**Background**
Diabetes can take away the feeling in the sole, and ulcers follow unnoticed. Clinics screen for this by pressing a nylon monofilament against set sites by hand, and the result varies with the examiner. A hospital research group needs a robotic monofilament tester: a box on which a seated patient rests a bare right foot while the sites are touched from below.

**Goals**
- Touch the great toe and the first and fifth metatarsal heads, in any order, each with 10 gf.
- On a middle-sized foot the first metatarsal site lies about 40 mm heelward of the toe site. The fifth lies about 20 mm further heelward and 60 mm across. Both must adjust by at least 20 mm along the foot, and their spacing across by at least 14 mm.
- Still deliver the touch where the skin lies 4 mm clear of the rest surface.
- Rise within 0.5 s and hold for 1 s. A site is touched at most once in 6 s.
- Let staff see the probes move, and change a tired filament without opening the box.

**Constraints**
- Carry 200 N of resting leg. The rest surface must not shatter if an 80 kg patient steps on it by mistake.
- At most 350 mm long, 210 mm wide and 170 mm high, without the cable, and at most 2.5 kg.
- An existing control box supplies 12 V to one of three outputs at a time, 5 W at most, through a six-contact GX16 connector. It also handles the patient's answers.
- Without power, every tip must lie below the rest surface. An output that sticks on must not overheat the box.
- Dry indoor use.
- Five a year, built by a laboratory workshop that works sheet and stock sections. There is no budget for moulds or dies, and one technician assembles and adjusts each box.

## Design

**What the foot asks of the box**

The filament sets the force: a nylon monofilament buckles at its rated load, so 10 gf (0.098 N) needs no force sensor. The tip must start below the foot face and rise well past it. I take 6.3 mm below and 6.6 mm above, a lift of 12.9 mm. At a site 4 mm clear, 2.6 mm remains to buckle the filament.

**Three probes under one foot**

1. *One probe for each site.* A single probe on a motorised table would need an opening of more than 60 x 60 mm under the forefoot, just where the plate carries the leg. Three probes need a 14 mm hole and two slots, 37 x 13 and 37 x 30 mm.

2. *The toe probe is fixed and lies across the box.* The toe is the reference, and the other two sites are set from it. Laid lengthwise and pointing away from the foot, the 133.5 mm toe module would make the box about 386 mm long, over the 350 allowed. Crosswise it fits between walls 167 mm apart. With the slides at their ends, 2.1 mm remains between toe and first metatarsal modules, and 2.7 mm between the two forefoot modules.

3. *Hand slides set the forefoot sites.* They are set once per patient, so motors would add drives and wiring for nothing. The first metatarsal's slide travels 25 mm along the foot. The fifth's also travels 25 mm, and rides on a cross slide of 16 mm.

**Lifting a filament 13 mm with 5 W**

4. *A flat solenoid and a lever.* An upright solenoid under the filament is simpler, but its gap would start at 13.8 mm. The chosen size pulls about 1 N at 3.4 mm. Pull falls roughly with the gap squared: 1 x (3.4/13.8)² = 0.06 N, less than the weight of its own 7.5 g plunger. A crank with arms of 44 and 8.5 mm turns 17° and cuts the plunger's travel to 2.5 mm.

5. *Force at the plunger.* The filament asks 0.098 x 44/8.5 = 0.51 N. With spring, weight and friction I estimate 1.3 N where the tip meets the sole, against 2 N from a warm coil. At the upper stop it is 1.5 against 4.2 N. These pulls are still to be tested. The coil takes 5 W / 12 V = 0.42 A.

6. *A parallelogram keeps the filament upright.* On a plain crank the 38 mm filament would lean 17° and its tip would sweep 38 x sin 17° = 11 mm, into the rim of the toe hole. A guide link above the crank leaves only a 1.9 mm shift.

7. *Stops, return and speed.* The crank rests on a rubber pad. At the top, a rubber-sleeved pin meets an M2 set screw, and one turn moves the tip about 1 mm. A spring of 0.13 N/mm, compressed 2 mm at rest, returns the plunger with at least 0.26 N when power goes. Damping grease in the bushes and the control box's current ramp slow the rise to an estimated 0.3 s. The group must confirm that its box has such a ramp.

8. *Changing the filament.* Each filament is bonded in a steel ferrule with a 5 mm collar. The collar stands on the holder and a magnet draws it down. Forceps lift it out through the plate.

**A plate that carries a leg and lets a filament bow**

9. *Polycarbonate, 6 mm.* Acrylic could shatter under a misplaced step. As a plain strip over the 167 mm span, the plate sags 200 x 167³/(48 x 2350 x 5400) = 1.5 mm. With the openings and all the load on the forefoot I estimate 2.8 mm and 12 MPa, and 49 MPa under 80 kg, against a yield of 60.

10. *Openings flared from below.* A filament shortened by 6.6 mm bows about √(4 x 38 x 6.6/π²) = 10 mm. Under a 1.2 mm lip each opening therefore flares at 60°, adding 8.3 mm a side. Edges that meet the sole are rounded to 1 mm and polished.

11. *Walls carry the leg.* The plate lies on two 4 mm acrylic walls that stand on the floor, so the leg's load bypasses the probes. The front wall is clear, to show the probes; card patches mask its corner brackets. Tongues on the base and a tenon on the rear wall tie the openings to the probes. Four screws hold the plate near its corners. Cap heads on washers would stand 4.8 mm above it, where they can wound a foot that feels nothing. Pan heads, 3.1 mm high, therefore lie with their 0.8 mm washers in pockets 4.4 mm deep, 0.5 mm below the surface. A bracket backs the 1.6 mm of plate left under each washer.

**Slides that stay where they are set**

12. Each slide has two 5 mm ground rods, 16 mm apart, in a channel bed. Bush play of 0.02 mm allows 2.5 mrad of roll, 0.3 mm at a tip 111 mm above the lowest slide.

13. An M4 screw moves the carriage 0.7 mm a turn. Its lead angle of 3.6° is below the friction angle, so it holds itself; a disc spring takes up its end play. The knob needs an estimated 20 N mm. It takes a 4 mm hexagon driver, through the rear wall for the cross slide and from the open heel end for the others.

14. Both forefoot modules stand on seats 72 mm above the floor, so they share 21 mm standoffs. The toe module stands on a pedestal of channel and angle. Standoffs bear under each rail's upper wall, so the bolts cannot crush the tubes.

**Wiring**

One two-core cable leaves each module, tied under the chassis' tail so that no pull reaches a crimp. Loops allow for slide travel. All three are tied to the base and end in the GX16 plug. Each coil has a bonded 102 °C thermal fuse for an output that sticks on. The terminal board's flyback diode and fuse aren't in the model yet.

**Making five a year**

- Top plate: milled polycarbonate.
- Walls and base: laser-cut acrylic; the base's dowel seats are milled.
- Pedestal, plinth, stand, beds, brackets, rails and covers: 6063 sections, sawn and mostly drilled in jigs; plinth, stand and covers also milled.
- Chassis and links: laser-cut 5052 sheet; only the chassis is bent.
- Carriages, pivot posts and end blocks: milled 6061.
- Bushes: turned brass. Knobs and ferrules: turned aluminium and stainless steel. Guide rods: ground stainless steel. Holders: milled ABS.
- Bought: solenoids, filaments, slide bushes, standoffs, lead-screw rod, connectors and fasteners.

**Assembly and service**

1. Build the three linkages on their posts, then add chassis, cover and solenoid.
2. Build the pedestal and mount the toe module.
3. Fit the cross slide, plinth and front slide to the base, then the front module, rear slide and rear module, and last the pedestal.
4. Connect and tie the cables, then fit the walls.
5. Fire each probe with a filament in it and set its stop until the tip stands 12.6 mm above the walls.
6. Fit the top plate, drop in the filaments and check each on a scale.

**Check against the brief**

- 10 gf: to be tested on a scale.
- Site positions: met, at 40.5, 19 and 59.5 mm for about 40, 20 and 60. Adjustment: met, 25 mm along for both (20 asked) and 16 mm across (14 asked).
- Skin 4 mm clear: reach met, with 6.6 - 4 = 2.6 mm left; the pull is to be tested.
- Rise in 0.5 s, the 1 s hold and the 6 s cycle: to be tested. The coil is on for about 1.3 s in 6, or 22%, against a planned rating of 25%.
- Visible probes, and filament change without opening: met, as front wall and plate are clear, and the 5 mm collar passes openings at least 13 mm wide.
- 200 N, and no shattering under 80 kg: to be tested, with the plate on its acrylic walls.
- Size: met, 300 x 184.6 x 145 mm over the screw heads, within 350 x 210 x 170.
- Mass: estimated at 2.1 kg; to be weighed.
- 12 V and connector: met, with 12 V coils and a GX16-6 plug. 5 W: not shown, as the coil's nominal 5 W leaves no room for tolerance; it must be ordered with at least 12²/5 = 28.8 Ω cold.
- Tips down without power: the rest position is 6.3 mm below, or 3.5 mm with the plate fully sagged; the return to it is to be tested.
- Stuck output: to be tested.
- Any order: met, each site has its own probe and output.
- Dry indoor use: met, with plastics, aluminium, brass and coated or stainless steel.
- Five a year: met, no made piece needs a mould or die.

Still open:
- With full forefoot load at a slide's end, the bowed filament clears the flare by only about 0.4 mm. Test it under 200 N; if it touches, the slot must grow.
- The box is not a step: under 80 kg the plate would sag about 11 mm, and a foot put down suddenly can double the stress to 98 MPa, past yield, and leave the plate bent. The group must say whether replacing it then will do; if not, the plate must be thicker or ribbed.

Trade-offs I accept:
- The slides have no scales, and full travel takes 36 turns.
- Nothing senses whether a tip has arrived.

design.py (build123d, millimetres) builds the pieces and their assembly, and ends with product, the parts list, where each made piece names the folder of its shop programs. Its other words: bodies: what moves as one, the first standing still; joins: how the copies of a body hold; joints: a tree, each at 0 in the pose drawn; flexible: thin and springy; stops: copies that meet at the end of a range; loops: pins that close a linkage; couples: gears, screws, belts and cables; springs: their two ends; cables: drawn only; order: each copy with the way it comes from, and how far; show: about six seconds of the product at work; in_place: wound, tied or threaded where it sits; carries: the load of its use; yearly: how many are made in a year; spec: the ratings, loads, sizes and flows of such a product; drives: what moves each axis; tools: tool points with their payload. Part 1 of 3:

FILE: design.py
"""Robotic the probe box. x runs along the foot toward the heel, y across it."""

import math

from build123d import *


# Holes and threads
PITCH = {2: 0.4, 2.5: 0.45, 3: 0.5, 4: 0.7}  # ISO metric coarse
CLEAR = {2: 2.2, 2.5: 2.9, 3: 3.4, 4: 4.5}  # ISO 273 clearance holes
CLEAR_ACRYLIC = {3: 3.9, 4: 5}
CLINCH_HOLE = 4.2  # for a self-clinching nut M2.5 or M3
LEAD_IN = 0.3
DRILL_POINT = 118
WASHER_D, WASHER_T, SMALL_WASHER_T = 9, 0.8, 0.5  # ISO 7089 M4 and M3
DOWEL_D, DOWEL_L, LONG_DOWEL_L = 2, 6, 10  # ISO 2338, pressed into a hole H7
DOWEL_SLIP, DOWEL_ACRYLIC = 2.02, 2.05  # in the piece that comes off
DOWEL_FLOAT = 0.5  # the second dowel of each pair stands in a slot, so their pitch may be off by this much

# Box
BOX_L, BOX_W, BOX_H = 300, 175, 145
TOP_T, WALL_T = 6, 4  # the top plate is polycarbonate: 12 MPa under 200 N on the forefoot, 49 under an 80 kg patient who steps on it; it yields at 60 and does not shatter
WALL_H, WALL_Y = BOX_H - TOP_T, BOX_W / 2 - WALL_T
BASE_Z = 10  # its upper face
BASE_X0, BASE_Y0 = -136, -79
FEET = [(-127, -73), (47, -73), (47, 73), (-41, 73)]
TOE_HOLE_D, FRONT_SLOT_W, REAR_SLOT_W, REAR_SLOT_R = 14, 13, 30, 5
SLOT_L = 37
RIM_R, CORNER_R = 1, 2  # every edge that the sole meets is rounded and polished
LIP, RELIEF_ANGLE = 1.2, 60  # under this lip each opening flares, at that angle from upright, to clear the buckled filament
RELIEF = TOP_T - LIP
SINK_D, SINK_DEPTH = WASHER_D + 1, 4.4  # pockets for the top plate's screws, whose heads end 0.5 under the foot face

# The rear wall ties the openings to the probes. Two tongues of the base enter it, and its tenon enters a pocket under the top plate
JOINT_L, JOINT_PLAY, JOINT_FREE, JOINT_LEAD = 16, 0.2, 1, 0.5
BASE_TONGUES, TONGUE_SLOT_H = (-125, 125), WALL_T + 0.4  # the first one locates along x
TENON_X, TENON_H, POCKET_W, POCKET_H, POCKET_R = -60, 3, 6.5, 3.3, 2.2
CLOSE_HOLE = 4.3  # ISO 273 fine: the top plate's two rear screws locate it across the box

KEY_HOLE_D = 10  # in the rear wall, for a hexagon driver to the cross knob
TIE_AT, TOE_TIE_AT, TIE_PITCH = (143, 28), (82, 73), 9  # relief for all cables, and for the toe's along the rear wall
CABLE_D, BUNDLE, TIE_RISE = 3, 6.5, 5.6
TIE_STRAP, TIE_HEAD = (2.5, 1), (4.7, 5, 3.6)  # cable tie 2.5 x 100
SMALL_TIE_STRAP, SMALL_TIE_HEAD = (1.8, 0.8), (3.2, 3.4, 2.4)  # subminiature cable tie 1.8 x 71
PATCH_T = 0.5
PATCH_HOLE = WASHER_D + 1  # the washer bears on the wall, not on the card
TOP_PATCH_L, TOP_PATCH_H = 36, 19
FLOOR_PATCH = [(132, 1), (150, 1), (150, 37), (123, 37), (119, 29), (116, 18), (119, 12), (127, 10)]

# Corner brackets, from angle 25 x 25 x 4 at the base, and 20 x 20 x 4 at the top, which clears the toe's bowed filament
LEG, SHORT_LEG, BRACKET_T, BRACKET_HOLE = 25, 20, 4, 11
BRACKET_X, BRACKET_L, STAGGER = 130, 32, 4
LONG_BRACKET_L, LONG_STAGGER = 44, 8

# Toe pedestal, from channel 50 x 25 x 2 and angle 25 x 25 x 2
SECTION_T, CHANNEL_W = 2, 50
PEDESTAL_X, PEDESTAL_Y, PEDESTAL_L, PEDESTAL_H = -115.5, -2.5, 120, 64
PEDESTAL_W, CHANNEL_L = CHANNEL_W + 2 * SECTION_T, PEDESTAL_L - 2 * SECTION_T
BASE_SCREW_PITCH, BASE_DOWEL_PITCH = 80, 60  # under the pedestal and the sole

# Plinth, from box section 50 x 25 x 2, on a sole of flat bar 50 x 5
PLINTH_X, PLINTH_Y, PLINTH_L = -32, -49, 110
SOLE_L, SOLE_T = 112, 5
PLINTH_BOLTS = [(-48, -14), (46, -14), (-49, 17), (-28, 14)]
PLINTH_Z = BASE_Z + SOLE_T
PLINTH_TOP = PLINTH_Z + LEG

# Slides, in their own frame: travel along y, knob at +y. The bed is channel 70 x 25 x 2.
BED_L, SLIDE_W, BLOCK_T = 70, 26, 6
SLIDE_AXIS, ROD_PITCH, BLOCK_SCREW_Z = 18, 16, 8
BED_SCREW_PITCH, BED_DOWEL_X = 18, -8  # a dowel stands beside each screw
SLIDE_GAP = BED_L - 2 * SECTION_T - 2 * BLOCK_T
ROD_BORE, ROD_D, ROD_L = 5, 4.98, 65  # 5 f7, as the bushes ask
ROD_SCREW_L = 4  # a set screw M3 clamps each end of a rod in its block
BLOCK_TOP = LEG - SLIDE_AXIS
BUSH_D, BUSH_L = 7, 5  # wrapped bush 5 x 7 x 5
LEAD_D, LEAD_L, LEAD_JOURNAL, LEAD_NUT_L = 4, 83, 4.1, 10
KNOB_D, KNOB_L, KNOB_GAP, KNOB_SCREW_Z = 10, 9, 0.35, 2.7
KNOB_THREAD, KNOB_KEY, KNOB_KEY_L = 5, 4.05, 3  # a socket for a 4 mm hexagon driver lies in its end
DISC_D, DISC_BORE, DISC_T, DISC_FREE = 8, 4.2, 0.2, 0.45  # DIN 2093 C 8, which the lock nut draws down to the gap
FRONT_RANGE, CROSS_RANGE, REAR_RANGE = (-8, 17), (-6, 10), (-16, 9)
CARRIAGE_L = SLIDE_GAP - (FRONT_RANGE[1] - FRONT_RANGE[0])
CROSS_CARRIAGE_L = SLIDE_GAP - (CROSS_RANGE[1] - CROSS_RANGE[0])
CARRIAGE_LOW = 6  # from the axis to the underside
CROSS_HIGH, CROSS_THREAD, CROSS_DRILL, CROSS_SLOT = 18, 7.5, 9.5, 4.5
REAR_HIGH, WING_W, WING_T, WING_R = 8, 48, 6, 5.5
TONGUE_W, TONGUE_L, TONGUE_HOLE, TONGUE_PITCH = 12, 18, 18, 10
TONGUE_DOWEL, TONGUE_DOWEL_PITCH, TONGUE_DOWEL_IN = 22.5, 13, 3.5
FRONT_SLIDE_X, FRONT_SLIDE_Y = -18, -36
CROSS_SLIDE_X, CROSS_SLIDE_Y = -5, 24

# Stand of the front module: two angles 25 x 20 x 3, bolted into a C
TABLE_L, STAND_L, STAND_T = 49, 24, 3
NOTCH_L, NOTCH_Z, NOTCH_R = 26, 6, 3.5
STAND_BOLT_Y, STAND_BOLT_Z = 7, (7.5, 15.5)

# Probe module, in its own frame: x from the rails' tips toward the solenoid, z = 0 under the rails
RAIL, RAIL_L, RAIL_PITCH, TUBE_T = 12.7, 75, 38.1, 1.2  # half-inch square tube
CHASSIS_T, STRAP_X, STRAP_L, RAIL_BOLT_X = 1.2, 38, 22, 52
TAIL_W, TAIL_END = 16, 133.5
TAIL_SLOT = (1.5, 2.5)  # a tie through it binds the cable crosswise under the tail's end
ANCHOR_X = TAIL_END - CABLE_D / 2
TAIL_SLOT_X = TAIL_END - CABLE_D - TAIL_SLOT[0] / 2
RAIL_HOLE_X, RAIL_HOLE_D = 20, 2.5  # in each rail's far wall
TAB_X, TAB_L, TAB_H, TAB_SCREW = 79, 13, 11, (86, 7.5)
WALL_ENDS = (RAIL_L, TAB_X + TAB_L)  # of the chassis' near and far wall
FLANGE_HOLE = 3.2  # ISO 273 fine, drilled after bending
COVER, COVER_X, COVER_L = 20, 71, 56
COVER_SCREWS = (84, 108)
SLIT, WINDOW = (83, 18.5, 19, 2), (112.5, 17.5, 17, 4)  # x, z, length, height
WINDOW_R, SLIT_HOOK = 1.2, 3  # the slit's front end hooks down
TOE_Y, FRONT_X, FRONT_Y, REAR_X, REAR_Y = -60.5, -80, -49, -61, 10.5

# Spacers are hexagon standoffs M3, screwed in first. Each passes through a tube's lower wall and bears under its upper one, so that no bolt crushes a tube
SPACER_FLATS, SPACER_STUD, SPACER_THREAD = 5.5, 6, 6
RAIL_SPACER_HOLE, PLINTH_SPACER_HOLE = 6.8, 8
TOE_SPACER, SPACER, PLINTH_SPACER = 16, 21, LEG - SECTION_T
SPACER_TOP = RAIL - TUBE_T

# Parallelogram that lifts the filament upright
ARM, LIFT, SHORT_ARM = 44, 17, 8.5
LINK_T, LINK_W, LINK_GAP, HUB_R, EYE_R = 2, 4, 0.1, 2.5, 3.2
CRANK_BACK, PULL_L, PULL_HOLE = 4.2, 11, 2.05
DRIVE_Z = 13.2
CRANK_AT = (58, DRIVE_Z - SHORT_ARM)
GUIDE_STEP = (-8, 10)
GUIDE_AT = (CRANK_AT[0] + GUIDE_STEP[0], CRANK_AT[1] + GUIDE_STEP[1])
STROKE = 2 * SHORT_ARM * math.tan(math.radians(LIFT / 2))
PULL_AT = (CRANK_AT[0] - STROKE / 2, DRIVE_Z)
EYE_AT = (PULL_AT[0] + PULL_L, DRIVE_Z)
CRANK_TIP, GUIDE_TIP = (CRANK_AT[0] - ARM, CRANK_AT[1]), (GUIDE_AT[0] - ARM, GUIDE_AT[1])
LINK_Y = LINK_T / 2 + LINK_GAP  # near face of crank and guide link
POST_Y, POST_T, POST_RIM, POST_R = LINK_Y + LINK_T + LINK_GAP, 5, 4, 4.5
POST_END, POST_SCREWS, POST_THREAD, POST_DRILL = 69, (53, 62.5), 4.5, 5.5
POST_DOWELS, POST_DOWEL_IN = (48.5, 66.5), 4.5
PIVOT_BORE, PIVOT_D, PIVOT_HOLE, FLANGE_D, FLANGE_T, SPIGOT_EDGE = 3.5, 3.46, 2.05, 5, 0.8, 0.1
PAD, PAD_T, PAD_X = 5, 1.5, 41.5  # the crank rests on it
CARRIER_HEAD = (-3, 5, 2.5)  # from x, to x, half its height
PULL_BUSH_Y = LINK_Y - POST_T - 2 * LINK_GAP  # the pull link floats 1.4 each way on a long bush, so it can't press the plunger sideways

# Upper stop: a rubber-sleeved pin in the crank meets a set screw in the post's arm, which a nut locks.
# It is set from above, with the probe fired: one turn moves the tip 1 mm, and it has 2 mm each way
STOP_PIN, BUMPER_D, BUMPER_L, STOP_SCREW_L = (-17, 1), 4, 3.5, 10  # the pin's place is taken from the crank's pivot
STOP_PIN_RIDGES, STOP_PIN_HEAD, STOP_PIN_TIP = 2.15, (3.5, 1.2), 0.6  # grooved pin ISO 8746 2 x 6: its ridges grip the crank, and its head lies on it
POST_TOP, POST_ARM, POST_NOSE, POST_NOSE_R = GUIDE_AT[1] + POST_RIM, 4.2, 3.5, 1
STOP_X, STOP_Z, _ = (Pos(*CRANK_AT) * Rot(0, 0, -LIFT) * Pos(*STOP_PIN)).position
STOP_Y = POST_Y + POST_T / 2

# Holder, about its screw. The toe's is taller, as its module lies lower.
HOLDER_T, HOLDER_TOP, HOLDER_LOW, HOLDER_R = 6, 4, -5, 1
HOLDER_SIDES, HOLDER_SHOULDERS, HOLDER_NECK = (-3.5, 9), (0, -2), 6
HOLDER_LIP, HOLDER_KEY, HOLDER_KEY_L = 1.8, (6.5, -2.5), 4.5  # a dowel in the carrier lets it on one way only

# The 10 gf filament is bonded in a ferrule, whose collar stands on the holder and is the grip for changing it. A magnet on the bore's floor draws it down
FILAMENT_X, FILAMENT_D, FILAMENT_FREE, FILAMENT_HOLE, FILAMENT_SEAT = 3, 0.44, 38, 0.5, 3
FERRULE_D, FERRULE_L, FERRULE_BORE, FERRULE_MOUTH = 2, 4.5, 2.05, 3
COLLAR_D, COLLAR_L, COLLAR_UNDERCUT, FUNNEL_L, FUNNEL_ANGLE = 5, 2.5, 0.5, 2, 60  # the funnel leaves the filament's root free to bend
MAGNET_L, MAGNET_GAP = 2, 0.1
BORE_DEPTH = FERRULE_L + MAGNET_GAP + MAGNET_L
FILAMENT_AT = (GUIDE_TIP[0] + FILAMENT_X, -(LINK_T + HOLDER_T) / 2)
# The tips rest 6.3 under the foot face and lift 12.9, so they reach 6.6 above it: a site 4 mm off the plate still buckles its filament.
# 200 N on the forefoot sags the plate by 2.8 at most. A filament is then shortened by 9.4, and clears the flare by 0.4 at a slide's end, with the box's joints 0.4 off.
TIP_DRIFT = 1  # the arms' arc carries the tip and its bow this far toward the solenoid

# Open-frame pull solenoid, about the middle of its axis, switched off
SOLENOID_X, SOLENOID_L, SOLENOID_W, SOLENOID_H, SOLENOID_T = 104.5, 30, 13, 15, 1.5
SOLENOID_BASE = SOLENOID_H / 2
SOLENOID_Y = TUBE_T - COVER / 2 + SOLENOID_BASE  # its base lies on the cover's near wall
SOLENOID_HOLES = [(-8.5, 3.5), (8.5, -3.5)]
PLUNGER_D, PLUNGER_BORE, POLE_L, AIR_GAP, COIL_D = 5.5, 5.7, 10, 3.4, 11.4
CONE_ANGLE, CONE_TIP = 60, 1.5  # of the plunger's end and its seat in the pole
CONE_L = (PLUNGER_D - CONE_TIP) / 2 / math.tan(math.radians(CONE_ANGLE / 2))
NOSE, FORK_L, FORK_HOLE, FORK_LEAD = 2.7, 6, 2.1, 0.8
CLIP_D, CLIP_GROOVE, CLIP_T = 9, 4, 0.7  # DIN 6799 4
SPRING_D, SPRING_WIRE, SPRING_L, SPRING_FREE, SPRING_COILS = 6.6, 0.4, 15, 17, 7
SPRING_X = SOLENOID_X - SOLENOID_L / 2 - SPRING_L
FUSE_D, FUSE_L, COIL_LEAD_D = 2.1, 6.5, 0.8  # thermal fuse on the coil's open side

# Terminal board on the cover's floor, with a JST PH socket for the cable and a JST SH socket for the coil at the open end
BOARD_X, BOARD_L, BOARD_W, BOARD_T, BOARD_R = 79, 49.5, 16, 1.6, 1
BOARD_NUT_D, BOARD_NUT_H, BOARD_NUT_KNURL = 5.6, 1.5, 4.28
BOARD_Z = CHASSIS_T + TUBE_T
BOARD_TOP = BOARD_Z + BOARD_T
SOCKET_Y, SOCKET_L, SOCKET_W, SOCKET_H = -3.2, 7.6, 7.9, 5.5
SOCKET_GAP = 0.6  # from the solenoid's frame to the two cheeks that guard the socket's bare contacts
SOCKET_X = SOLENOID_X + SOLENOID_L / 2 + SOCKET_GAP + SOCKET_L
LEAD_PLUG_L, LEAD_PLUG_W, LEAD_PLUG_H, LEAD_PLUG_IN, LEAD_PLUG_GRIP, LEAD_PLUG_PITCH = 7, 5.8, 4, 4.5, 0.04, 2
COIL_SOCKET_X, COIL_SOCKET_Y, COIL_SOCKET_L, COIL_SOCKET_W, COIL_SOCKET_H = 124.5, 4.5, 4.25, 4, 2.9
COIL_PLUG_L, COIL_PLUG_W, COIL_PLUG_H, COIL_PLUG_IN, COIL_PLUG_PITCH = 5, 3, 1.9, 3, 1

# GX16-6 plug to the control box
PLUG_AT = (392, 66, 9.5)
PLUG_L, PLUG_D, PLUG_SLEEVE, PLUG_STOP, PLUG_CABLE = 39, 17, 12.9, 10.5, 7
PLUG_RING_D, PLUG_RING_Z, PLUG_THREAD, PLUG_CIRCLE, PLUG_PIN = 19, 3.5, 16, 7.6, 1
CORE_D, CORE_BEND, CORE_CIRCLE, PACKING_D, PACKING_L = 1.3, 5, 2.8, 7.6, 10

# Where the pedestal, the slides and the modules stand
CHANNELS = [Pos(PEDESTAL_X, PEDESTAL_Y, BASE_Z + z) * Rot(0, 0, 90) * Rot(turn, 0, 0) for z, turn in ((0, 0), (PEDESTAL_H, 180))]
ALONG = Rot(0, 0, -90)
FRONT_CARRIAGE_Y, CROSS_CARRIAGE_Y, REAR_CARRIAGE_Y = (-sum(r) / 2 for r in (FRONT_RANGE, CROSS_RANGE, REAR_RANGE))
SLIDES = [Pos(FRONT_SLIDE_X, FRONT_SLIDE_Y, PLINTH_TOP) * ALONG,
          Pos(CROSS_SLIDE_X, CROSS_SLIDE_Y, BASE_Z),
          Pos(CROSS_SLIDE_X, REAR_Y, BASE_Z + SLIDE_AXIS + CROSS_HIGH) * ALONG]
CARRIAGES = [s * Pos(0, y, SLIDE_AXIS) for s, y in zip(SLIDES, (FRONT_CARRIAGE_Y, CROSS_CARRIAGE_Y, REAR_CARRIAGE_Y))]
STAND_X = FRONT_SLIDE_X + FRONT_CARRIAGE_Y - CARRIAGE_L / 2 + LEG  # back of the lower angle
STAND_Y = FRONT_Y - TABLE_L / 2
STAND_Z = PLINTH_TOP + SLIDE_AXIS - CARRIAGE_LOW - STAND_T
TABLE_Z = STAND_Z + STAND_T + SHORT_LEG
MODULE_Z = TABLE_Z + SPACER - SPACER_TOP
TOE_Z = BASE_Z + PEDESTAL_H + TOE_SPACER - SPACER_TOP
HOLDER_TOPS = (HOLDER_TOP + MODULE_Z - TOE_Z, HOLDER_TOP, HOLDER_TOP)
MODULES = [Pos(PEDESTAL_X, TOE_Y, TOE_Z) * Rot(0, 0, 90),
           Pos(FRONT_X, FRONT_Y, MODULE_Z),
           Pos(REAR_X, REAR_Y, MODULE_Z)]

# Where the corner brackets stand, with the stagger of their holes
TOP_BRACKETS = [Pos(-BRACKET_X, -WALL_Y, WALL_H) * Rot(0, 180, 0), Pos(BRACKET_X, -WALL_Y, WALL_H) * Rot(0, 180, 0), Pos(BRACKET_X, WALL_Y, WALL_H) * Rot(180, 0, 0)]
LONG_BRACKET = Pos((LONG_BRACKET_L - BOX_L) / 2, WALL_Y, WALL_H) * Rot(180, 0, 0)
FLOOR_BRACKETS = [Pos(BRACKET_X, -WALL_Y, BASE_Z), Pos(BRACKET_X, WALL_Y, BASE_Z) * Rot(0, 0, 180), Pos(BASE_X0 + BRACKET_L / 2, WALL_Y, BASE_Z) * Rot(0, 0, 180)]
BRACKETS = [*((b, STAGGER) for b in TOP_BRACKETS), (LONG_BRACKET, LONG_STAGGER), *((b, -STAGGER) for b in FLOOR_BRACKETS)]

LOW = (Align.CENTER, Align.CENTER, Align.MIN)
HIGH = (Align.CENTER, Align.CENTER, Align.MAX)
TO_X, TO_Y, TO_FRONT, TO_TOE, DOWN = Rot(0, 90, 0), Rot(-90, 0, 0), Rot(90, 0, 0), Rot(0, -90, 0), Rot(180, 0, 0)  # where +z then points
SIDES = (-1, 1)


def spot(place, x=0, y=0, z=0):
    """A point of that frame, in the product's."""
    return tuple((place * Pos(x, y, z)).position)


def way(place, x=0, y=0, z=0):
    """A direction of that frame, in the product's."""
    return [round(a - b, 9) for a, b in zip(spot(place, x, y, z), spot(place))]


# Hole patterns that two pieces share
PLATE_HOLES = [spot(b, stagger, BRACKET_HOLE, 0) for b, stagger in BRACKETS]
WALL_HOLES = [spot(b, -stagger, 0, BRACKET_HOLE) for b, stagger in BRACKETS]
TOP_HOLES = [(x, y) for x, y, z in PLATE_HOLES if z > BOX_H / 2]
TOP_DRILLS = {CLEAR_ACRYLIC[4]: TOP_HOLES[:2], CLOSE_HOLE: TOP_HOLES[2:]}
BASE_HOLES = [(x, y) for x, y, z in PLATE_HOLES if z < BOX_H / 2]
FRONT_HOLES = [(x, z) for x, y, z in WALL_HOLES if y < 0]
REAR_HOLES = [(x, z) for x, y, z in WALL_HOLES if y > 0]
BASE_THREADS = [(s * BASE_SCREW_PITCH / 2, 0) for s in SIDES]
BASE_SCREWS = [*((PEDESTAL_X, PEDESTAL_Y + along) for along, _ in BASE_THREADS), *((PLINTH_X + along, PLINTH_Y) for along, _ in BASE_THREADS)]
BASE_PINS = [(s * BASE_DOWEL_PITCH / 2, 0) for s in SIDES]
PEDESTAL_DOWELS = [(PEDESTAL_X, PEDESTAL_Y + along) for along, _ in BASE_PINS]
SOLE_DOWELS = [(PLINTH_X + along, PLINTH_Y) for along, _ in BASE_PINS]
BED_SCREWS = [[spot(slide, 0, s * BED_SCREW_PITCH / 2)[:2] for s in SIDES] for slide in SLIDES]
BED_PINS = [(BED_DOWEL_X, s * BED_SCREW_PITCH / 2) for s in SIDES]
BED_DOWELS = [[spot(slide, *at)[:2] for at in BED_PINS] for slide in SLIDES]
BASE_DOWELS = [PEDESTAL_DOWELS, SOLE_DOWELS, BED_DOWELS[1]]
FLANGE_HOLES = [(s * (PEDESTAL_L - LEG) / 2, LEG / 2) for s in SIDES]
TOP_WEB_HOLES = [(TOE_Y + RAIL_BOLT_X - PEDESTAL_Y, s * RAIL_PITCH / 2) for s in SIDES]
UPRIGHT_HOLES = [(LEG / 2, s * (PEDESTAL_H - LEG) / 2) for s in SIDES]
PLINTH_HOLES = [*PLINTH_BOLTS, *((x - PLINTH_X, y - PLINTH_Y) for x, y in BED_SCREWS[0])]
PLINTH_PINS = [(x - PLINTH_X, y - PLINTH_Y) for x, y in BED_DOWELS[0]]
ROD_HOLES = [(s * ROD_PITCH / 2, 0) for s in SIDES]
BLOCK_TAPS = [(x, BLOCK_SCREW_Z - SLIDE_AXIS) for x, _ in ROD_HOLES]
TONGUE_TAPS = [(TONGUE_HOLE, (TONGUE_L - CARRIAGE_L + s * TONGUE_PITCH) / 2) for s in SIDES]
TONGUE_PINS = [(TONGUE_DOWEL, (TONGUE_L - CARRIAGE_L + s * TONGUE_DOWEL_PITCH) / 2) for s in SIDES]
CROSS_TAPS, CROSS_PINS = ([(x - CROSS_SLIDE_X, y - CROSS_SLIDE_Y - CROSS_CARRIAGE_Y) for x, y in holes[2]] for holes in (BED_SCREWS, BED_DOWELS))
WING_TAPS = [(s * RAIL_PITCH / 2, REAR_X + RAIL_BOLT_X - CROSS_SLIDE_X - REAR_CARRIAGE_Y) for s in SIDES]
STAND_SCREWS, STAND_DOWELS = ([spot(CARRIAGES[0], x, y)[:2] for x, y in holes] for holes in (TONGUE_TAPS, TONGUE_PINS))
STAND_FOOT_HOLES, STAND_PINS = ([(y - STAND_Y, STAND_X - x) for x, y in holes] for holes in (STAND_SCREWS, STAND_DOWELS))
STAND_LEG_HOLES = [(STAND_BOLT_Y, z) for z in STAND_BOLT_Z]
TABLE_HOLES = [(s * RAIL_PITCH / 2, STAND_X - STAND_T - FRONT_X - RAIL_BOLT_X) for s in SIDES]
TABLE_LEG_HOLES = [(TABLE_L / 2 - STAND_BOLT_Y, TABLE_Z - STAND_Z - z) for z in STAND_BOLT_Z]
RAIL_BOLTS = [(RAIL_BOLT_X, s * RAIL_PITCH / 2) for s in SIDES]
CHASSIS_SCREWS, CHASSIS_PINS = ([(x, POST_Y + POST_T / 2) for x in along] for along in (POST_SCREWS, POST_DOWELS))
COVER_Z = CHASSIS_T + COVER / 2  # the cover's axis
COVER_SIDE_HOLES = [(SOLENOID_X + x, DRIVE_Z + z - COVER_Z) for x, z in SOLENOID_HOLES]
SEATS = [m * Pos(*FILAMENT_AT, GUIDE_TIP[1] + top) for m, top in zip(MODULES, HOLDER_TOPS)]  # where each collar stands
ROOTS = [seat * Pos(0, 0, COLLAR_L - FUNNEL_L) for seat in SEATS]  # where each filament leaves its ferrule


def drilled(d, depth):
    """What a twist drill takes out below z = 0, with its point."""
    with BuildPart() as hole:
        with BuildSketch(Plane.XZ):
            Polygon((0, 0), (0, -depth - d / 2 / math.tan(math.radians(DRILL_POINT / 2))), (d / 2, -depth), (d / 2, 0), align=None)
        revolve(axis=Axis.Z)
    return hole.part


def reamed_blind(d, depth):
    """A reamed hole below z = 0; the drill goes 0.5 deeper."""
    with BuildPart() as hole:
        add(drilled(round(d - 0.2, 1), depth + 0.5))
        Cylinder(d / 2, depth, align=HIGH)
    return hole.part


def bar(a, b, width):
    """A round-ended strip from a to b, in the sketch that is open."""
    with Locations(((a[0] + b[0]) / 2, (a[1] + b[1]) / 2)):
        SlotCenterToCenter(math.dist(a, b), width, rotation=math.degrees(math.atan2(b[1] - a[1], b[0] - a[0])))


def dowel_slot(pair, width):
    """The slot for the second dowel of a pair; it points at the first."""
    (x0, y0), (x, y) = pair
    with BuildSketch() as slot:
        with Locations((x, y)):
            SlotOverall(width + 2 * DOWEL_FLOAT, width, rotation=math.degrees(math.atan2(y - y0, x - x0)))
    return slot.sketch


def dowel_seats(pair, width, z, wall):
    """A reamed hole and a slot through the wall under z."""
    with BuildPart() as seats:
        with BuildSketch(Plane.XY.offset(z)):
            with Locations(pair[0]):
                Circle(width / 2)
            add(dowel_slot(pair, width))
        extrude(amount=-wall)
    return seats.part


def tongue(high):
    """It stands on y = 0, with a lead-in at both corners."""
    with BuildSketch() as outline:
        Rectangle(JOINT_L, high, align=(Align.CENTER, Align.MIN))
        chamfer(outline.vertices().group_by(Axis.Y)[-1], JOINT_LEAD)
    return outline.sketch


def angle_section(wall, high=LEG, wide=LEG):
    with BuildSketch() as section:
        Polygon((0, 0), (wide, 0), (wide, wall), (wall, wall), (wall, high), (0, high), align=None)
    return section.sketch


def channel_section(width):
    with BuildSketch() as section:
        Rectangle(width, LEG, align=(Align.CENTER, Align.MIN))
        with Locations((0, SECTION_T)):
            Rectangle(width - 2 * SECTION_T, LEG, align=(Align.CENTER, Align.MIN), mode=Mode.SUBTRACT)
    return section.sketch


def tube_section(size):
    with BuildSketch() as section:
        RectangleRounded(size, size, TUBE_T)
        Rectangle(size - 2 * TUBE_T, size - 2 * TUBE_T, mode=Mode.SUBTRACT)
    return section.sketch


# ---------------------------------------------------------------- Box

def openings():
    """Toe hole, front slot and rear slot, each centred on what its tip can reach."""
    toe, front, rear = (spot(root, TIP_DRIFT) for root in ROOTS)
    with BuildSketch() as sketch:
        with Locations(toe[:2]):
            Circle(TOE_HOLE_D / 2)
        with Locations((front[0] + sum(FRONT_RANGE) / 2, front[1])):
            SlotOverall(SLOT_L, FRONT_SLOT_W)
        with Locations((rear[0] + sum(REAR_RANGE) / 2, rear[1] + sum(CROSS_RANGE) / 2)):
            RectangleRounded(SLOT_L, REAR_SLOT_W, REAR_SLOT_R)
    return sketch.sketch


def top_outline():
    with BuildSketch() as outline:
        RectangleRounded(BOX_L, BOX_W, CORNER_R)
    return outline.sketch


def tenon_pocket():
    """It runs out through the plate's rear edge."""
    with BuildSketch() as pocket:
        with Locations((TENON_X, BOX_W / 2)):
            RectangleRounded(JOINT_L + JOINT_PLAY, 2 * POCKET_W, POCKET_R)
    return pocket.sketch


def make_top_plate():
    flare = RELIEF * math.tan(math.radians(RELIEF_ANGLE))
    with BuildPart() as plate:
        with BuildSketch():
            add(top_outline())
            add(openings(), mode=Mode.SUBTRACT)
        extrude(amount=TOP_T)
        under = plate.faces().sort_by(Axis.Z)[0]
        chamfer([edge for rim in under.inner_wires() for edge in rim.edges()], flare, RELIEF, reference=under)
        for d, holes in TOP_DRILLS.items():
            with Locations(*[(x, y, TOP_T) for x, y in holes]):
                CounterBoreHole(d / 2, SINK_D / 2, SINK_DEPTH)
        fillet(plate.faces().sort_by(Axis.Z)[-1].edges(), RIM_R)
        extrude(tenon_pocket(), amount=POCKET_H, mode=Mode.SUBTRACT)
    return plate.part


def wall(holes):
    with BuildSketch() as outline:
        Rectangle(BOX_L, WALL_H, align=(Align.CENTER, Align.MIN))
        with Locations(*holes):
            Circle(CLEAR_ACRYLIC[4] / 2, mode=Mode.SUBTRACT)
    return outline.sketch


def make_front_wall():
    with BuildPart() as plate:
        extrude(wall(FRONT_HOLES), amount=WALL_T)
    return plate.part


def make_rear_wall():
    with BuildPart() as plate:
        with BuildSketch():
            add(wall(REAR_HOLES))
            with Locations((TENON_X, WALL_H)):
                add(tongue(TENON_H))
            for x, play in zip(BASE_TONGUES, (JOINT_PLAY, JOINT_FREE)):
                with Locations((x, BASE_Z - WALL_T / 2)):
                    Rectangle(JOINT_L + play, TONGUE_SLOT_H, mode=Mode.SUBTRACT)
        extrude(amount=WALL_T)
        with Locations((CROSS_SLIDE_X, BASE_Z + SLIDE_AXIS)):
            Hole(KEY_HOLE_D / 2)
    return plate.part


def base_outline():
    with BuildSketch() as outline:
        with Locations((BASE_X0, BASE_Y0)):
            Rectangle(BOX_L / 2 - BASE_X0, WALL_Y - BASE_Y0, align=Align.MIN)
        with Locations(*[(x, WALL_Y) for x in BASE_TONGUES]):
            add(tongue(WALL_T))
        with Locations(*BASE_HOLES):
            Circle(CLEAR_ACRYLIC[4] / 2, mode=Mode.SUBTRACT)
        with Locations(*BASE_SCREWS, *BED_SCREWS[1], *[(x, y + s * TIE_PITCH / 2) for x, y in (TIE_AT, TOE_TIE_AT) for s in SIDES]):
            Circle(CLEAR_ACRYLIC[3] / 2, mode=Mode.SUBTRACT)
        with Locations(*[(PLINTH_X + x, PLINTH_Y + y) for x, y in PLINTH_HOLES]):  # for the ends of the spacers' studs
            Circle(CLEAR_ACRYLIC[3] / 2, mode=Mode.SUBTRACT)
        with Locations(*FEET):
            Circle(CLEAR[3] / 2, mode=Mode.SUBTRACT)
    return outline.sketch


def make_base():
    with BuildPart() as plate:
        extrude(base_outline(), amount=WALL_T)
        for pair in BASE_DOWELS:
            add(dowel_seats(pair, DOWEL_ACRYLIC, WALL_T, WALL_T), mode=Mode.SUBTRACT)
    return plate.part


def top_patch(side, hole):
    with BuildPart() as patch:
        with BuildSketch():
            with Locations((side * (BOX_L - TOP_PATCH_L) / 2, WALL_H - TOP_PATCH_H / 2)):
                Rectangle(TOP_PATCH_L, TOP_PATCH_H)
            with Locations(hole):
                Circle(PATCH_HOLE / 2, mode=Mode.SUBTRACT)
        extrude(amount=PATCH_T)
    return patch.part


def make_toe_patch():
    return top_patch(-1, FRONT_HOLES[0])


def make_heel_patch():
    return top_patch(1, FRONT_HOLES[1])


def make_floor_patch():
    with BuildPart() as patch:
        with BuildSketch():
            Polygon(*FLOOR_PATCH, align=None)
            with Locations(FRONT_HOLES[2]):
                Circle(PATCH_HOLE / 2, mode=Mode.SUBTRACT)
        extrude(amount=PATCH_T)
    return patch.part


def bracket(length, stagger, leg):
    """The leg along y takes the top plate or the base, the leg along z the wall. Both are tapped M4."""
    with BuildPart() as angle:
        with BuildSketch(Plane.YZ):
            add(angle_section(BRACKET_T, leg, leg))
        extrude(amount=length / 2, both=True)
        with Locations((stagger, BRACKET_HOLE, 0), Pos(-stagger, 0, BRACKET_HOLE) * TO_FRONT):
            Hole(4 / 2, BRACKET_T)
    return angle.part


def make_top_bracket():
    return bracket(BRACKET_L, STAGGER, SHORT_LEG)


def make_long_bracket():
    return bracket(LONG_BRACKET_L, LONG_STAGGER, SHORT_LEG)


def make_floor_bracket():
    return bracket(BRACKET_L, -STAGGER, LEG)


# ---------------------------------------------------------------- Pedestal and plinth

def pedestal_channel(web_holes):
    """Every hole takes a clinch nut."""
    with BuildPart() as channel:
        with BuildSketch(Plane.YZ):
            add(channel_section(CHANNEL_W))
        extrude(amount=CHANNEL_L / 2, both=True)
        with Locations(*[Pos(x, 0, z) * TO_FRONT for x, z in FLANGE_HOLES]):
            Hole(CLINCH_HOLE / 2)
        with Locations(*web_holes):
            Hole(CLINCH_HOLE / 2, SECTION_T)
    return channel.part


def make_top_channel():
    return pedestal_channel(TOP_WEB_HOLES)


def make_bottom_channel():
    with BuildPart() as channel:
        add(pedestal_channel(BASE_THREADS))
        with Locations(*BASE_PINS):
            Hole(DOWEL_D / 2, SECTION_T)
    return channel.part


def make_upright():
    with BuildPart() as upright:
        with BuildSketch():
            add(angle_section(SECTION_T))
        extrude(amount=PEDESTAL_H / 2, both=True)
        with Locations(*[Pos(0, y, z) * TO_TOE for y, z in UPRIGHT_HOLES]):
            Hole(CLEAR[3] / 2, SECTION_T)
    return upright.part


def make_plinth():
    with BuildPart() as plinth:
        with BuildSketch(Plane.YZ):
            Rectangle(CHANNEL_W, LEG)
            Rectangle(CHANNEL_W - 2 * SECTION_T, LEG - 2 * SECTION_T, mode=Mode.SUBTRACT)
        extrude(amount=PLINTH_L / 2, both=True)
        with Locations(*[Pos(x, y, -LEG / 2) * DOWN for x, y in PLINTH_HOLES]):
            CounterBoreHole(CLEAR[3] / 2, PLINTH_SPACER_HOLE / 2, SECTION_T)
        for pair, z in ((PLINTH_PINS, LEG / 2), (BASE_PINS, SECTION_T - LEG / 2)):
            add(dowel_seats(pair, DOWEL_SLIP, z, SECTION_T), mode=Mode.SUBTRACT)
    return plinth.part


def make_sole():
    with BuildPart() as sole:
        with BuildSketch(Plane.YZ.offset(-PLINTH_L / 2)):
            Rectangle(CHANNEL_W, SOLE_T, align=(Align.CENTER, Align.MIN))
        extrude(amount=SOLE_L)
        with Locations(*PLINTH_HOLES, *BASE_THREADS):
            Hole(3 / 2)  # tapped M3
        with Locations(*BASE_PINS):
            Hole(DOWEL_D / 2)
    return sole.part


# ---------------------------------------------------------------- Slides

def make_slide_bed():
    with BuildPart() as bed:
        with BuildSketch(Plane.YZ):
            add(channel_section(BED_L))
        extrude(amount=SLIDE_W / 2, both=True)
        with Locations(Pos(0, 0, SLIDE_AXIS) * TO_FRONT):
            Hole(CLEAR[LEAD_D] / 2)
        with Locations(*[Pos(x, 0, BLOCK_SCREW_Z) * TO_FRONT for x, _ in BLOCK_TAPS]):
            Hole(CLEAR[3] / 2)
        with GridLocations(0, BED_SCREW_PITCH, 1, 2):
            Hole(CLEAR[3] / 2, SECTION_T)
        with Locations(*BED_PINS):
            Hole(DOWEL_D / 2, SECTION_T)
    return bed.part


def make_end_block():
    with BuildPart() as block:
        with BuildSketch():
            with Locations((0, SECTION_T - SLIDE_AXIS)):
                Rectangle(SLIDE_W, LEG - SECTION_T, align=(Align.CENTER, Align.MIN))
        extrude(amount=BLOCK_T)
        for face in (Plane.XY.offset(BLOCK_T), Plane.XY.rotated((0, 180, 0))):
            with Locations(face):
                CounterSinkHole(LEAD_JOURNAL / 2, LEAD_JOURNAL / 2 + LEAD_IN, counter_sink_angle=90)
                with Locations(*ROD_HOLES):
                    CounterSinkHole(ROD_BORE / 2, ROD_BORE / 2 + LEAD_IN, counter_sink_angle=90)
        with Locations(*BLOCK_TAPS):
            Hole(3 / 2)
        with Locations(*[Pos(x, BLOCK_TOP, BLOCK_T / 2) * TO_Y for x, _ in ROD_HOLES]):
            Cylinder(3 / 2, BLOCK_TOP, align=HIGH, mode=Mode.SUBTRACT)  # tapped M3 for the rods' set screws
    return block.part


def make_guide_rod():
    with BuildPart() as rod:
        Cylinder(ROD_D / 2, ROD_L)
        chamfer(rod.edges().filter_by(GeomType.CIRCLE), LEAD_IN)
    return rod.part


def make_knob():
    """Knurled and tapped M4, with an M2.5 set screw and a hexagon socket."""
    with BuildPart() as knob:
        Cylinder(KNOB_D / 2, KNOB_L, align=LOW)
        chamfer(knob.edges().filter_by(GeomType.CIRCLE), LEAD_IN)
        Hole(LEAD_D / 2)
        with BuildSketch(Plane.XY.offset(KNOB_L)):
            RegularPolygon(KNOB_KEY / 2, 6, major_radius=False)
        extrude(amount=-KNOB_KEY_L, mode=Mode.SUBTRACT)
        with Locations(Pos(0, 0, KNOB_SCREW_Z) * TO_FRONT):
            Cylinder(2.5 / 2, KNOB_D, align=LOW, mode=Mode.SUBTRACT)
    return knob.part


def bore_carriage(length):
    """Two reamed seats for the bushes, and the M4 nut at the knob's end, in the part that is open."""
    for end in (Pos(0, length / 2, 0) * TO_Y, Pos(0, -length / 2, 0) * TO_FRONT):
        with Locations(*[end * Pos(x, 0) for x, _ in ROD_HOLES]):
            CounterSinkHole(BUSH_D / 2, BUSH_D / 2 + LEAD_IN, counter_sink_angle=90)
    with Locations(Pos(0, -length / 2, 0) * TO_FRONT):
        Hole(LEAD_D / 2)
        add(drilled(CLEAR[LEAD_D], length - LEAD_NUT_L), mode=Mode.SUBTRACT)


def make_front_carriage():
    with BuildPart() as carriage:
        with BuildSketch():
            Rectangle(SLIDE_W, CARRIAGE_L)
            with Locations((SLIDE_W / 2, -CARRIAGE_L / 2)):
                Rectangle(TONGUE_W, TONGUE_L, align=Align.MIN)
        extrude(amount=CARRIAGE_LOW, both=True)
        bore_carriage(CARRIAGE_L)
        with Locations(*TONGUE_TAPS):
            Hole(3 / 2)
        with Locations(*TONGUE_PINS):
            Hole(DOWEL_D / 2)
    return carriage.part


def make_cross_carriage():
    with BuildPart() as carriage:
        with Locations((0, 0, -CARRIAGE_LOW)):
            Box(SLIDE_W, CROSS_CARRIAGE_L, CARRIAGE_LOW + CROSS_HIGH, align=LOW)
        bore_carriage(CROSS_CARRIAGE_L)
        with Locations(*[(x, y, CROSS_HIGH) for x, y in CROSS_TAPS]):
            Cylinder(3 / 2, CROSS_THREAD, align=HIGH, mode=Mode.SUBTRACT)
            add(drilled(3 - PITCH[3], CROSS_DRILL), mode=Mode.SUBTRACT)
        with Locations((*CROSS_PINS[0], CROSS_HIGH)):
            add(reamed_blind(DOWEL_SLIP, DOWEL_L), mode=Mode.SUBTRACT)
        with BuildSketch(Plane.XY.offset(CROSS_HIGH)):
            add(dowel_slot(CROSS_PINS, DOWEL_SLIP))
        extrude(amount=-CROSS_SLOT, mode=Mode.SUBTRACT)
    return carriage.part


def make_rear_carriage():
    with BuildPart() as carriage:
        with BuildSketch(Plane.XZ) as section:
            with Locations((0, REAR_HIGH)):
                Rectangle(SLIDE_W, CARRIAGE_LOW + REAR_HIGH, align=(Align.CENTER, Align.MAX))
                Rectangle(WING_W, WING_T, align=(Align.CENTER, Align.MAX))
            fillet(section.vertices().group_by(Axis.Y)[1].sort_by(Axis.X)[1:3], WING_R)
        extrude(amount=CARRIAGE_L / 2, both=True)
        bore_carriage(CARRIAGE_L)
        with Locations(*WING_TAPS):
            Hole(3 / 2)
    return carriage.part


def make_stand_angle():
    with BuildPart() as angle:
        with BuildSketch(Plane.YZ):
            add(angle_section(STAND_T, SHORT_LEG))
        extrude(amount=STAND_L)
        with Locations(*STAND_FOOT_HOLES, *[Pos(x, 0, z) * TO_FRONT for x, z in STAND_LEG_HOLES]):
            Hole(CLEAR[3] / 2, STAND_T)
        add(dowel_seats(STAND_PINS, DOWEL_SLIP, STAND_T, STAND_T), mode=Mode.SUBTRACT)
    return angle.part


def make_table_angle():
    """The leg along y is the table. The other is notched where it passes over the carriage."""
    with BuildPart() as angle:
        with BuildSketch(Plane.YZ):
            add(angle_section(STAND_T, SHORT_LEG))
        extrude(amount=TABLE_L / 2, both=True)
        with BuildSketch(Plane.XZ):
            with Locations((NOTCH_L - TABLE_L / 2, NOTCH_Z)):
                RectangleRounded(TABLE_L, LEG, NOTCH_R, align=(Align.MAX, Align.MIN))
        extrude(amount=-STAND_T, mode=Mode.SUBTRACT)
        with Locations(*TABLE_HOLES, *[Pos(x, 0, z) * TO_FRONT for x, z in TABLE_LEG_HOLES]):
            Hole(CLINCH_HOLE / 2, STAND_T)
    return angle.part


# ---------------------------------------------------------------- Probe module

def make_rail():
    with BuildPart() as rail:
        with BuildSketch(Plane.YZ):
            add(tube_section(RAIL))
        extrude(amount=RAIL_L)
        with Locations(Pos(RAIL_BOLT_X, 0, -RAIL / 2) * DOWN):
            CounterBoreHole(CLEAR[3] / 2, RAIL_SPACER_HOLE / 2, TUBE_T)
        with Locations(Pos(RAIL_HOLE_X, RAIL / 2, 0) * TO_Y):
            Hole(RAIL_HOLE_D / 2, TUBE_T)
    return rail.part


def upstand(side, inside):
    """Section of the chassis' floor from its middle out to one wall."""
    t = CHASSIS_T
    near, far = side * inside, side * (inside + t)
    with BuildSketch() as section:
        with BuildLine():
            FilletPolyline((0, 0), (far, 0), (far, TAB_H), radius=2 * t)
            Line((far, TAB_H), (near, TAB_H))
            FilletPolyline((near, TAB_H), (near, t), (0, t), radius=t)
            Line((0, t), (0, 0))
        make_face()
    return section.sketch


def make_chassis():
    """A channel between the rails, with a flange over each. The cover is screwed to the end of its far wall, and to a tab on the near side."""
    t, inner, outer = CHASSIS_T, (RAIL_PITCH - RAIL) / 2, (RAIL_PITCH + RAIL) / 2
    with BuildPart() as chassis:
        with BuildSketch(Plane.YZ.offset(STRAP_X)):
            with BuildLine():
                FilletPolyline((0, 0), (inner, 0), (inner, RAIL / 2), radius=2 * t)
                FilletPolyline((inner, RAIL / 2), (inner, RAIL), (outer, RAIL), radius=t)
                Line((outer, RAIL), (outer, RAIL + t))
                FilletPolyline((outer, RAIL + t), (inner - t, RAIL + t), (inner - t, RAIL / 2), radius=2 * t)
                FilletPolyline((inner - t, RAIL / 2), (inner - t, t), (0, t), radius=t)
                mirror(about=Plane.YZ)
            make_face()
        extrude(amount=STRAP_L)
        with Locations((STRAP_X + STRAP_L, 0, 0)):
            Box(TAIL_END - STRAP_X - STRAP_L, TAIL_W, t, align=(Align.MIN, Align.CENTER, Align.MIN))
        for side, end in zip(SIDES, WALL_ENDS):
            with BuildSketch(Plane.YZ.offset(STRAP_X)):
                add(upstand(side, inner - t))
            extrude(amount=end - STRAP_X)
        with BuildSketch(Plane.YZ.offset(TAB_X)):
            add(upstand(-1, COVER / 2))
        extrude(amount=TAB_L)
        with Locations(*[(x, 0) for x in COVER_SCREWS]):
            Hole(CLEAR[3] / 2)
        with Locations(*CHASSIS_SCREWS):
            Hole(CLEAR[2] / 2)
        with Locations(*RAIL_BOLTS):
            Hole(FLANGE_HOLE / 2)
        add(dowel_seats(CHASSIS_PINS, DOWEL_SLIP, t, t), mode=Mode.SUBTRACT)
        with Locations((TAIL_SLOT_X, 0, 0)):
            Box(*TAIL_SLOT, t, align=LOW, mode=Mode.SUBTRACT)
        with Locations(Pos(TAB_SCREW[0], 0, TAB_SCREW[1]) * TO_FRONT):
            Hole(CLEAR[2.5] / 2)
    return chassis.part


def make_cover():
    """Square tube 20 x 20 x 1.2, with a slit and a window in each side for the coil's heat."""
    with BuildPart() as cover:
        with BuildSketch(Plane.YZ.offset(COVER_X)):
            add(tube_section(COVER))
        extrude(amount=COVER_L)
        with BuildSketch(Plane.XZ):
            with Locations((SLIT[0], SLIT[1] - COVER_Z)):
                SlotOverall(*SLIT[2:])
            hook = (SLIT[0] - (SLIT[2] - SLIT[3]) / 2, SLIT[1] - COVER_Z)
            bar(hook, (hook[0], hook[1] - SLIT_HOOK), SLIT[3])
            with Locations((WINDOW[0], WINDOW[1] - COVER_Z)):
                RectangleRounded(*WINDOW[2:], WINDOW_R)  # round corners
        extrude(amount=COVER, both=True, mode=Mode.SUBTRACT)
        with Locations(*[Pos(x, -COVER / 2, z) * TO_FRONT for x, z in COVER_SIDE_HOLES], *[(x, 0, -COVER / 2) for x in COVER_SCREWS]):
            Hole(CLEAR[3] / 2, TUBE_T)
        with Locations(Pos(TAB_SCREW[0], 0, TAB_SCREW[1] - COVER_Z) * TO_FRONT):
            Hole(CLINCH_HOLE / 2)
    return cover.part


def make_pivot_post():
    """Drawn on its side: y is up in the module. Two dowels in its long foot square it on the chassis, and its arm carries the stop screw."""
    left, neck, step = GUIDE_AT[0] - POST_RIM, GUIDE_AT[0] + POST_RIM, CRANK_AT[1] + POST_RIM
    nose, under = STOP_X - POST_NOSE, POST_TOP - POST_ARM
    corners = [(left, CHASSIS_T, 0), (POST_END, CHASSIS_T, 0), (POST_END, step, HUB_R), (neck, step, POST_R), (neck, POST_TOP, HUB_R),
               (nose, POST_TOP, POST_NOSE_R), (nose, under, POST_NOSE_R), (left, under, POST_R)]
    with BuildPart() as post:
        with BuildSketch() as outline:
            Polygon(*[(x, y) for x, y, _ in corners], align=None)
            for x, y, radius in corners[2:]:
                fillet(outline.vertices().sort_by_distance((x, y, 0))[0], radius)
        extrude(amount=POST_T)
        for z, turn in ((POST_T, Rot()), (0, DOWN)):
            with Locations(*[Pos(x, y, z) * turn for x, y in (CRANK_AT, GUIDE_AT)]):
                CounterSinkHole(PIVOT_BORE / 2, PIVOT_BORE / 2 + LEAD_IN, counter_sink_angle=90)
        with Locations(*[Pos(x, CHASSIS_T, POST_T / 2) * TO_FRONT for x in POST_SCREWS]):
            Cylinder(2 / 2, POST_THREAD, align=HIGH, mode=Mode.SUBTRACT)
            add(drilled(2 - PITCH[2], POST_DRILL), mode=Mode.SUBTRACT)
        with Locations(*[Pos(x, CHASSIS_T, POST_T / 2) * TO_FRONT for x in POST_DOWELS]):
            add(reamed_blind(DOWEL_D, POST_DOWEL_IN + 0.5), mode=Mode.SUBTRACT)
        with Locations(Pos(STOP_X, POST_TOP, POST_T / 2) * TO_Y):
            Hole(2 / 2)  # tapped M2
    return post.part

def crank_outline():
    pull = (PULL_AT[0] - CRANK_AT[0], SHORT_ARM)
    with BuildSketch() as outline:
        bar((0, 0), (-ARM, 0), LINK_W)
        Polygon((0, 0), (0, CRANK_BACK), (PAD_X - CRANK_AT[0], CRANK_BACK), (-ARM, LINK_W / 2), (-ARM, 0), align=None)  # deepest over its rest
        bar((0, 0), pull, 2 * HUB_R)
        with Locations((-ARM, 0)):
            Circle(EYE_R)
    return outline.sketch


def guide_link_outline():
    with BuildSketch() as outline:
        bar((0, 0), (-ARM, 0), LINK_W)
        Circle(HUB_R)
        with Locations((-ARM, 0)):
            Circle(EYE_R)
    return outline.sketch


def pull_link_outline():
    with BuildSketch() as outline:
        bar((0, 0), (PULL_L, 0), 2 * HUB_R)
        Circle(EYE_R)
    return outline.sketch


def carrier_outline():
    start, end, half = CARRIER_HEAD
    with BuildSketch() as outline:
        with Locations((start, 0)):
            RectangleRounded(end - start, 2 * half, HOLDER_R, align=(Align.MIN, Align.CENTER))
        foot = (-GUIDE_STEP[0], -GUIDE_STEP[1])
        for a, b in (((0, 0), foot), ((0, 0), HOLDER_KEY), (HOLDER_KEY, foot)):
            bar(a, b, 2 * HUB_R)
    return outline.sketch


# Holes of the links: x, y, diameter; those of 2 are tapped M2
CRANK_HOLES = [(0, 0, 2), (PULL_AT[0] - CRANK_AT[0], SHORT_ARM, 2), (-ARM, 0, PIVOT_BORE)]
GUIDE_LINK_HOLES = [(0, 0, 2), (-ARM, 0, PIVOT_BORE)]
PULL_LINK_HOLES = [(0, 0, PIVOT_BORE), (PULL_L, 0, PULL_HOLE)]
CARRIER_HOLES = [(0, 0, 2), (-GUIDE_STEP[0], -GUIDE_STEP[1], 2)]


def link(outline, holes):
    with BuildPart() as plate:
        extrude(outline, amount=LINK_T)
        for x, y, d in holes:
            with Locations((x, y)):
                Hole(d / 2)
    return plate.part


def make_crank():
    return link(crank_outline(), [*CRANK_HOLES, (*STOP_PIN, DOWEL_D)])


def make_guide_link():
    return link(guide_link_outline(), GUIDE_LINK_HOLES)


def make_pull_link():
    return link(pull_link_outline(), PULL_LINK_HOLES)


def make_carrier():
    return link(carrier_outline(), [*CARRIER_HOLES, (*HOLDER_KEY, DOWEL_D)])


def flanged_bush(length):
    """An M2 screw clamps it to one link; the other piece runs on it, on a film of damping grease. The flange stands on z = 0."""
    with BuildPart() as bush:
        Cylinder(PIVOT_D / 2, length, align=HIGH)
        chamfer(bush.edges().filter_by(GeomType.CIRCLE).sort_by(Axis.Z)[0], SPIGOT_EDGE)
        Cylinder(FLANGE_D / 2, FLANGE_T, align=LOW)
        Hole(PIVOT_HOLE / 2)
    return bush.part


def make_link_bush():
    return flanged_bush(LINK_T + 2 * LINK_GAP)


def make_pivot_bush():
    return flanged_bush(POST_T + 2 * LINK_GAP)


def holder(top):
    """Its lip lies on the carrier's head and keeps the filament square."""
    (left, right), (high, low) = HOLDER_SIDES, HOLDER_SHOULDERS
    with BuildPart() as part:
        with BuildSketch(Plane.XY.offset(-HOLDER_LIP)) as outline:
            Polygon((left, HOLDER_LOW), (right, HOLDER_LOW), (right, low), (FILAMENT_X + HOLDER_NECK / 2, top), (FILAMENT_X - HOLDER_NECK / 2, top), (left, high), align=None)
            fillet(outline.vertices(), HOLDER_R)
        extrude(amount=HOLDER_LIP + HOLDER_T)
        with Locations((0, CARRIER_HEAD[2], 0)):
            Box(ARM, ARM, HOLDER_LIP, align=(Align.CENTER, Align.MAX, Align.MAX), mode=Mode.SUBTRACT)
        Hole(CLEAR[2] / 2)
        with Locations(Pos(*HOLDER_KEY) * DOWN):
            add(drilled(CLEAR[DOWEL_D], HOLDER_KEY_L), mode=Mode.SUBTRACT)
        with Locations(Pos(FILAMENT_X, top, HOLDER_T / 2) * TO_Y):
            add(reamed_blind(FERRULE_BORE, BORE_DEPTH), mode=Mode.SUBTRACT)
            CounterSinkHole(FERRULE_BORE / 2, FERRULE_MOUTH / 2, FERRULE_L, counter_sink_angle=90)
    return part.part


def make_toe_holder():
    return holder(HOLDER_TOPS[0])


def make_holder():
    return holder(HOLDER_TOP)


def make_ferrule():
    """Magnetic stainless steel. The collar's underside is z = 0; its undercut takes a nail or forceps."""
    mouth = FILAMENT_HOLE / 2 + FUNNEL_L * math.tan(math.radians(FUNNEL_ANGLE / 2))
    with BuildPart() as ferrule:
        Cylinder(COLLAR_D / 2, COLLAR_L, align=LOW)
        chamfer(ferrule.edges().sort_by(Axis.Z)[0], COLLAR_UNDERCUT)
        Cylinder(FERRULE_D / 2, FERRULE_L, align=HIGH)
        chamfer([ferrule.edges().sort_by(Axis.Z)[i] for i in (0, -1)], LEAD_IN)
        with Locations((0, 0, COLLAR_L)):
            Cone(FILAMENT_HOLE / 2, mouth, FUNNEL_L, align=HIGH, mode=Mode.SUBTRACT)
            add(drilled(FILAMENT_HOLE, FUNNEL_L + FILAMENT_SEAT), mode=Mode.SUBTRACT)
    return ferrule.part


def make_stop_pad():
    with BuildPart() as pad:
        with BuildSketch():
            RectangleRounded(PAD, LINK_W, 0.5)
        extrude(amount=PAD_T)
    return pad.part


def make_return_spring():
    return sleeve(SPRING_D, SPRING_D - 2 * SPRING_WIRE, SPRING_L)


def make_terminal_board():
    with BuildPart() as board:
        with BuildSketch():
            with Locations((BOARD_X + BOARD_L / 2, 0)):
                RectangleRounded(BOARD_L, BOARD_W, BOARD_R)
            with Locations(*[(x, 0) for x in COVER_SCREWS]):
                Circle(CLINCH_HOLE / 2, mode=Mode.SUBTRACT)
        extrude(amount=BOARD_T)
    return board.part


# ---------------------------------------------------------------- Bought units

def make_solenoid_frame():
    with BuildPart() as frame:
        with BuildSketch():
            with Locations((0, -SOLENOID_BASE)):
                Rectangle(SOLENOID_L, SOLENOID_H, align=(Align.CENTER, Align.MIN))
            with Locations((0, SOLENOID_T - SOLENOID_BASE)):
                Rectangle(SOLENOID_L - 2 * SOLENOID_T, SOLENOID_H, align=(Align.CENTER, Align.MIN), mode=Mode.SUBTRACT)
        extrude(amount=SOLENOID_W / 2, both=True)
        with Locations(Pos(SOLENOID_L / 2, 0, 0) * TO_TOE):
            Cylinder(PLUNGER_D / 2, POLE_L, align=LOW)  # the fixed pole
            with Locations((0, 0, POLE_L)):
                Cone(CONE_TIP / 2, PLUNGER_D / 2, CONE_L, align=HIGH, mode=Mode.SUBTRACT)
        with Locations(Pos(-SOLENOID_L / 2, 0, 0) * TO_TOE):
            Hole(PLUNGER_BORE / 2, SOLENOID_T)
        with Locations(*[Pos(x, -SOLENOID_BASE, z) * TO_FRONT for x, z in SOLENOID_HOLES]):
            Hole(3 / 2, SOLENOID_T)
    return frame.part


def make_solenoid_coil():
    inside = SOLENOID_L - 2 * SOLENOID_T
    with BuildPart() as coil:
        with Locations(TO_X):
            Cylinder(COIL_D / 2, inside)
            with Locations(*[(0, 0, s * (inside - 1) / 2) for s in SIDES]):
                Box(SOLENOID_W, 2 * (SOLENOID_BASE - SOLENOID_T), 1)  # the bobbin's ends, which sit on the frame's base
            Hole(PLUNGER_BORE / 2)
    return coil.part


def make_solenoid_plunger():
    eye, end = EYE_AT[0] - SOLENOID_X, SOLENOID_L / 2 - POLE_L - AIR_GAP
    with BuildPart() as plunger:
        with Locations(Pos(eye - NOSE, 0, 0) * TO_X):
            Cylinder(PLUNGER_D / 2, end - eye + NOSE, align=LOW)
        chamfer(plunger.edges().filter_by(GeomType.CIRCLE).sort_by(Axis.X)[0], LEAD_IN)
        with Locations(Pos(end, 0, 0) * TO_X):
            Cone(PLUNGER_D / 2, CONE_TIP / 2, CONE_L, align=LOW)
        with BuildSketch(Plane.YZ.offset(SPRING_X - SOLENOID_X)):  # groove for the clip
            Circle(PLUNGER_D)
            Circle(CLIP_GROOVE / 2, mode=Mode.SUBTRACT)
        extrude(amount=-CLIP_T - 0.05, mode=Mode.SUBTRACT)
        with Locations((eye - NOSE, 0, 0)):
            Box(FORK_L, LINK_T + 2 * LINK_GAP, PLUNGER_D, align=(Align.MIN, Align.CENTER, Align.CENTER), mode=Mode.SUBTRACT)
        with BuildSketch():  # lead-in of the fork
            with Locations((eye - NOSE, 0)):
                RegularPolygon(LINK_Y + FORK_LEAD, 4)
        extrude(amount=PLUNGER_D, both=True, mode=Mode.SUBTRACT)
        with Locations(Pos(eye, 0, 0) * TO_FRONT):
            Hole(FORK_HOLE / 2)
    return plunger.part


def make_thermal_fuse():
    """About the coil's axis, with the bed of epoxy that bonds it to the winding."""
    with BuildPart() as fuse:
        with BuildSketch(Plane.YZ):
            with Locations(((COIL_D + FUSE_D) / 2, 0)):
                Circle(FUSE_D / 2)
                Rectangle(FUSE_D, FUSE_D, align=(Align.MAX, Align.CENTER))
            Circle(COIL_D / 2, mode=Mode.SUBTRACT)
        extrude(amount=FUSE_L / 2, both=True)
    return fuse.part


def make_filament():
    with BuildPart() as filament:
        with Locations((0, 0, -FILAMENT_SEAT)):
            Cylinder(FILAMENT_D / 2, FILAMENT_SEAT + FILAMENT_FREE, align=LOW)
    return filament.part


def make_socket():
    """JST S2B-PH-SM4-TB, with its mouth at x = 0. Its length takes in the cheeks behind the housing."""
    with BuildPart() as socket:
        Box(SOCKET_L, SOCKET_W, SOCKET_H, align=(Align.MAX, Align.CENTER, Align.MIN))
        with Locations((0, 0, SOCKET_H / 2)):
            Box(LEAD_PLUG_IN, LEAD_PLUG_W, LEAD_PLUG_H, align=(Align.MAX, Align.CENTER, Align.CENTER), mode=Mode.SUBTRACT)
            Box(LEAD_PLUG_IN, 2, SOCKET_H, align=(Align.MAX, Align.CENTER, Align.MIN), mode=Mode.SUBTRACT)  # the keyway
    return socket.part
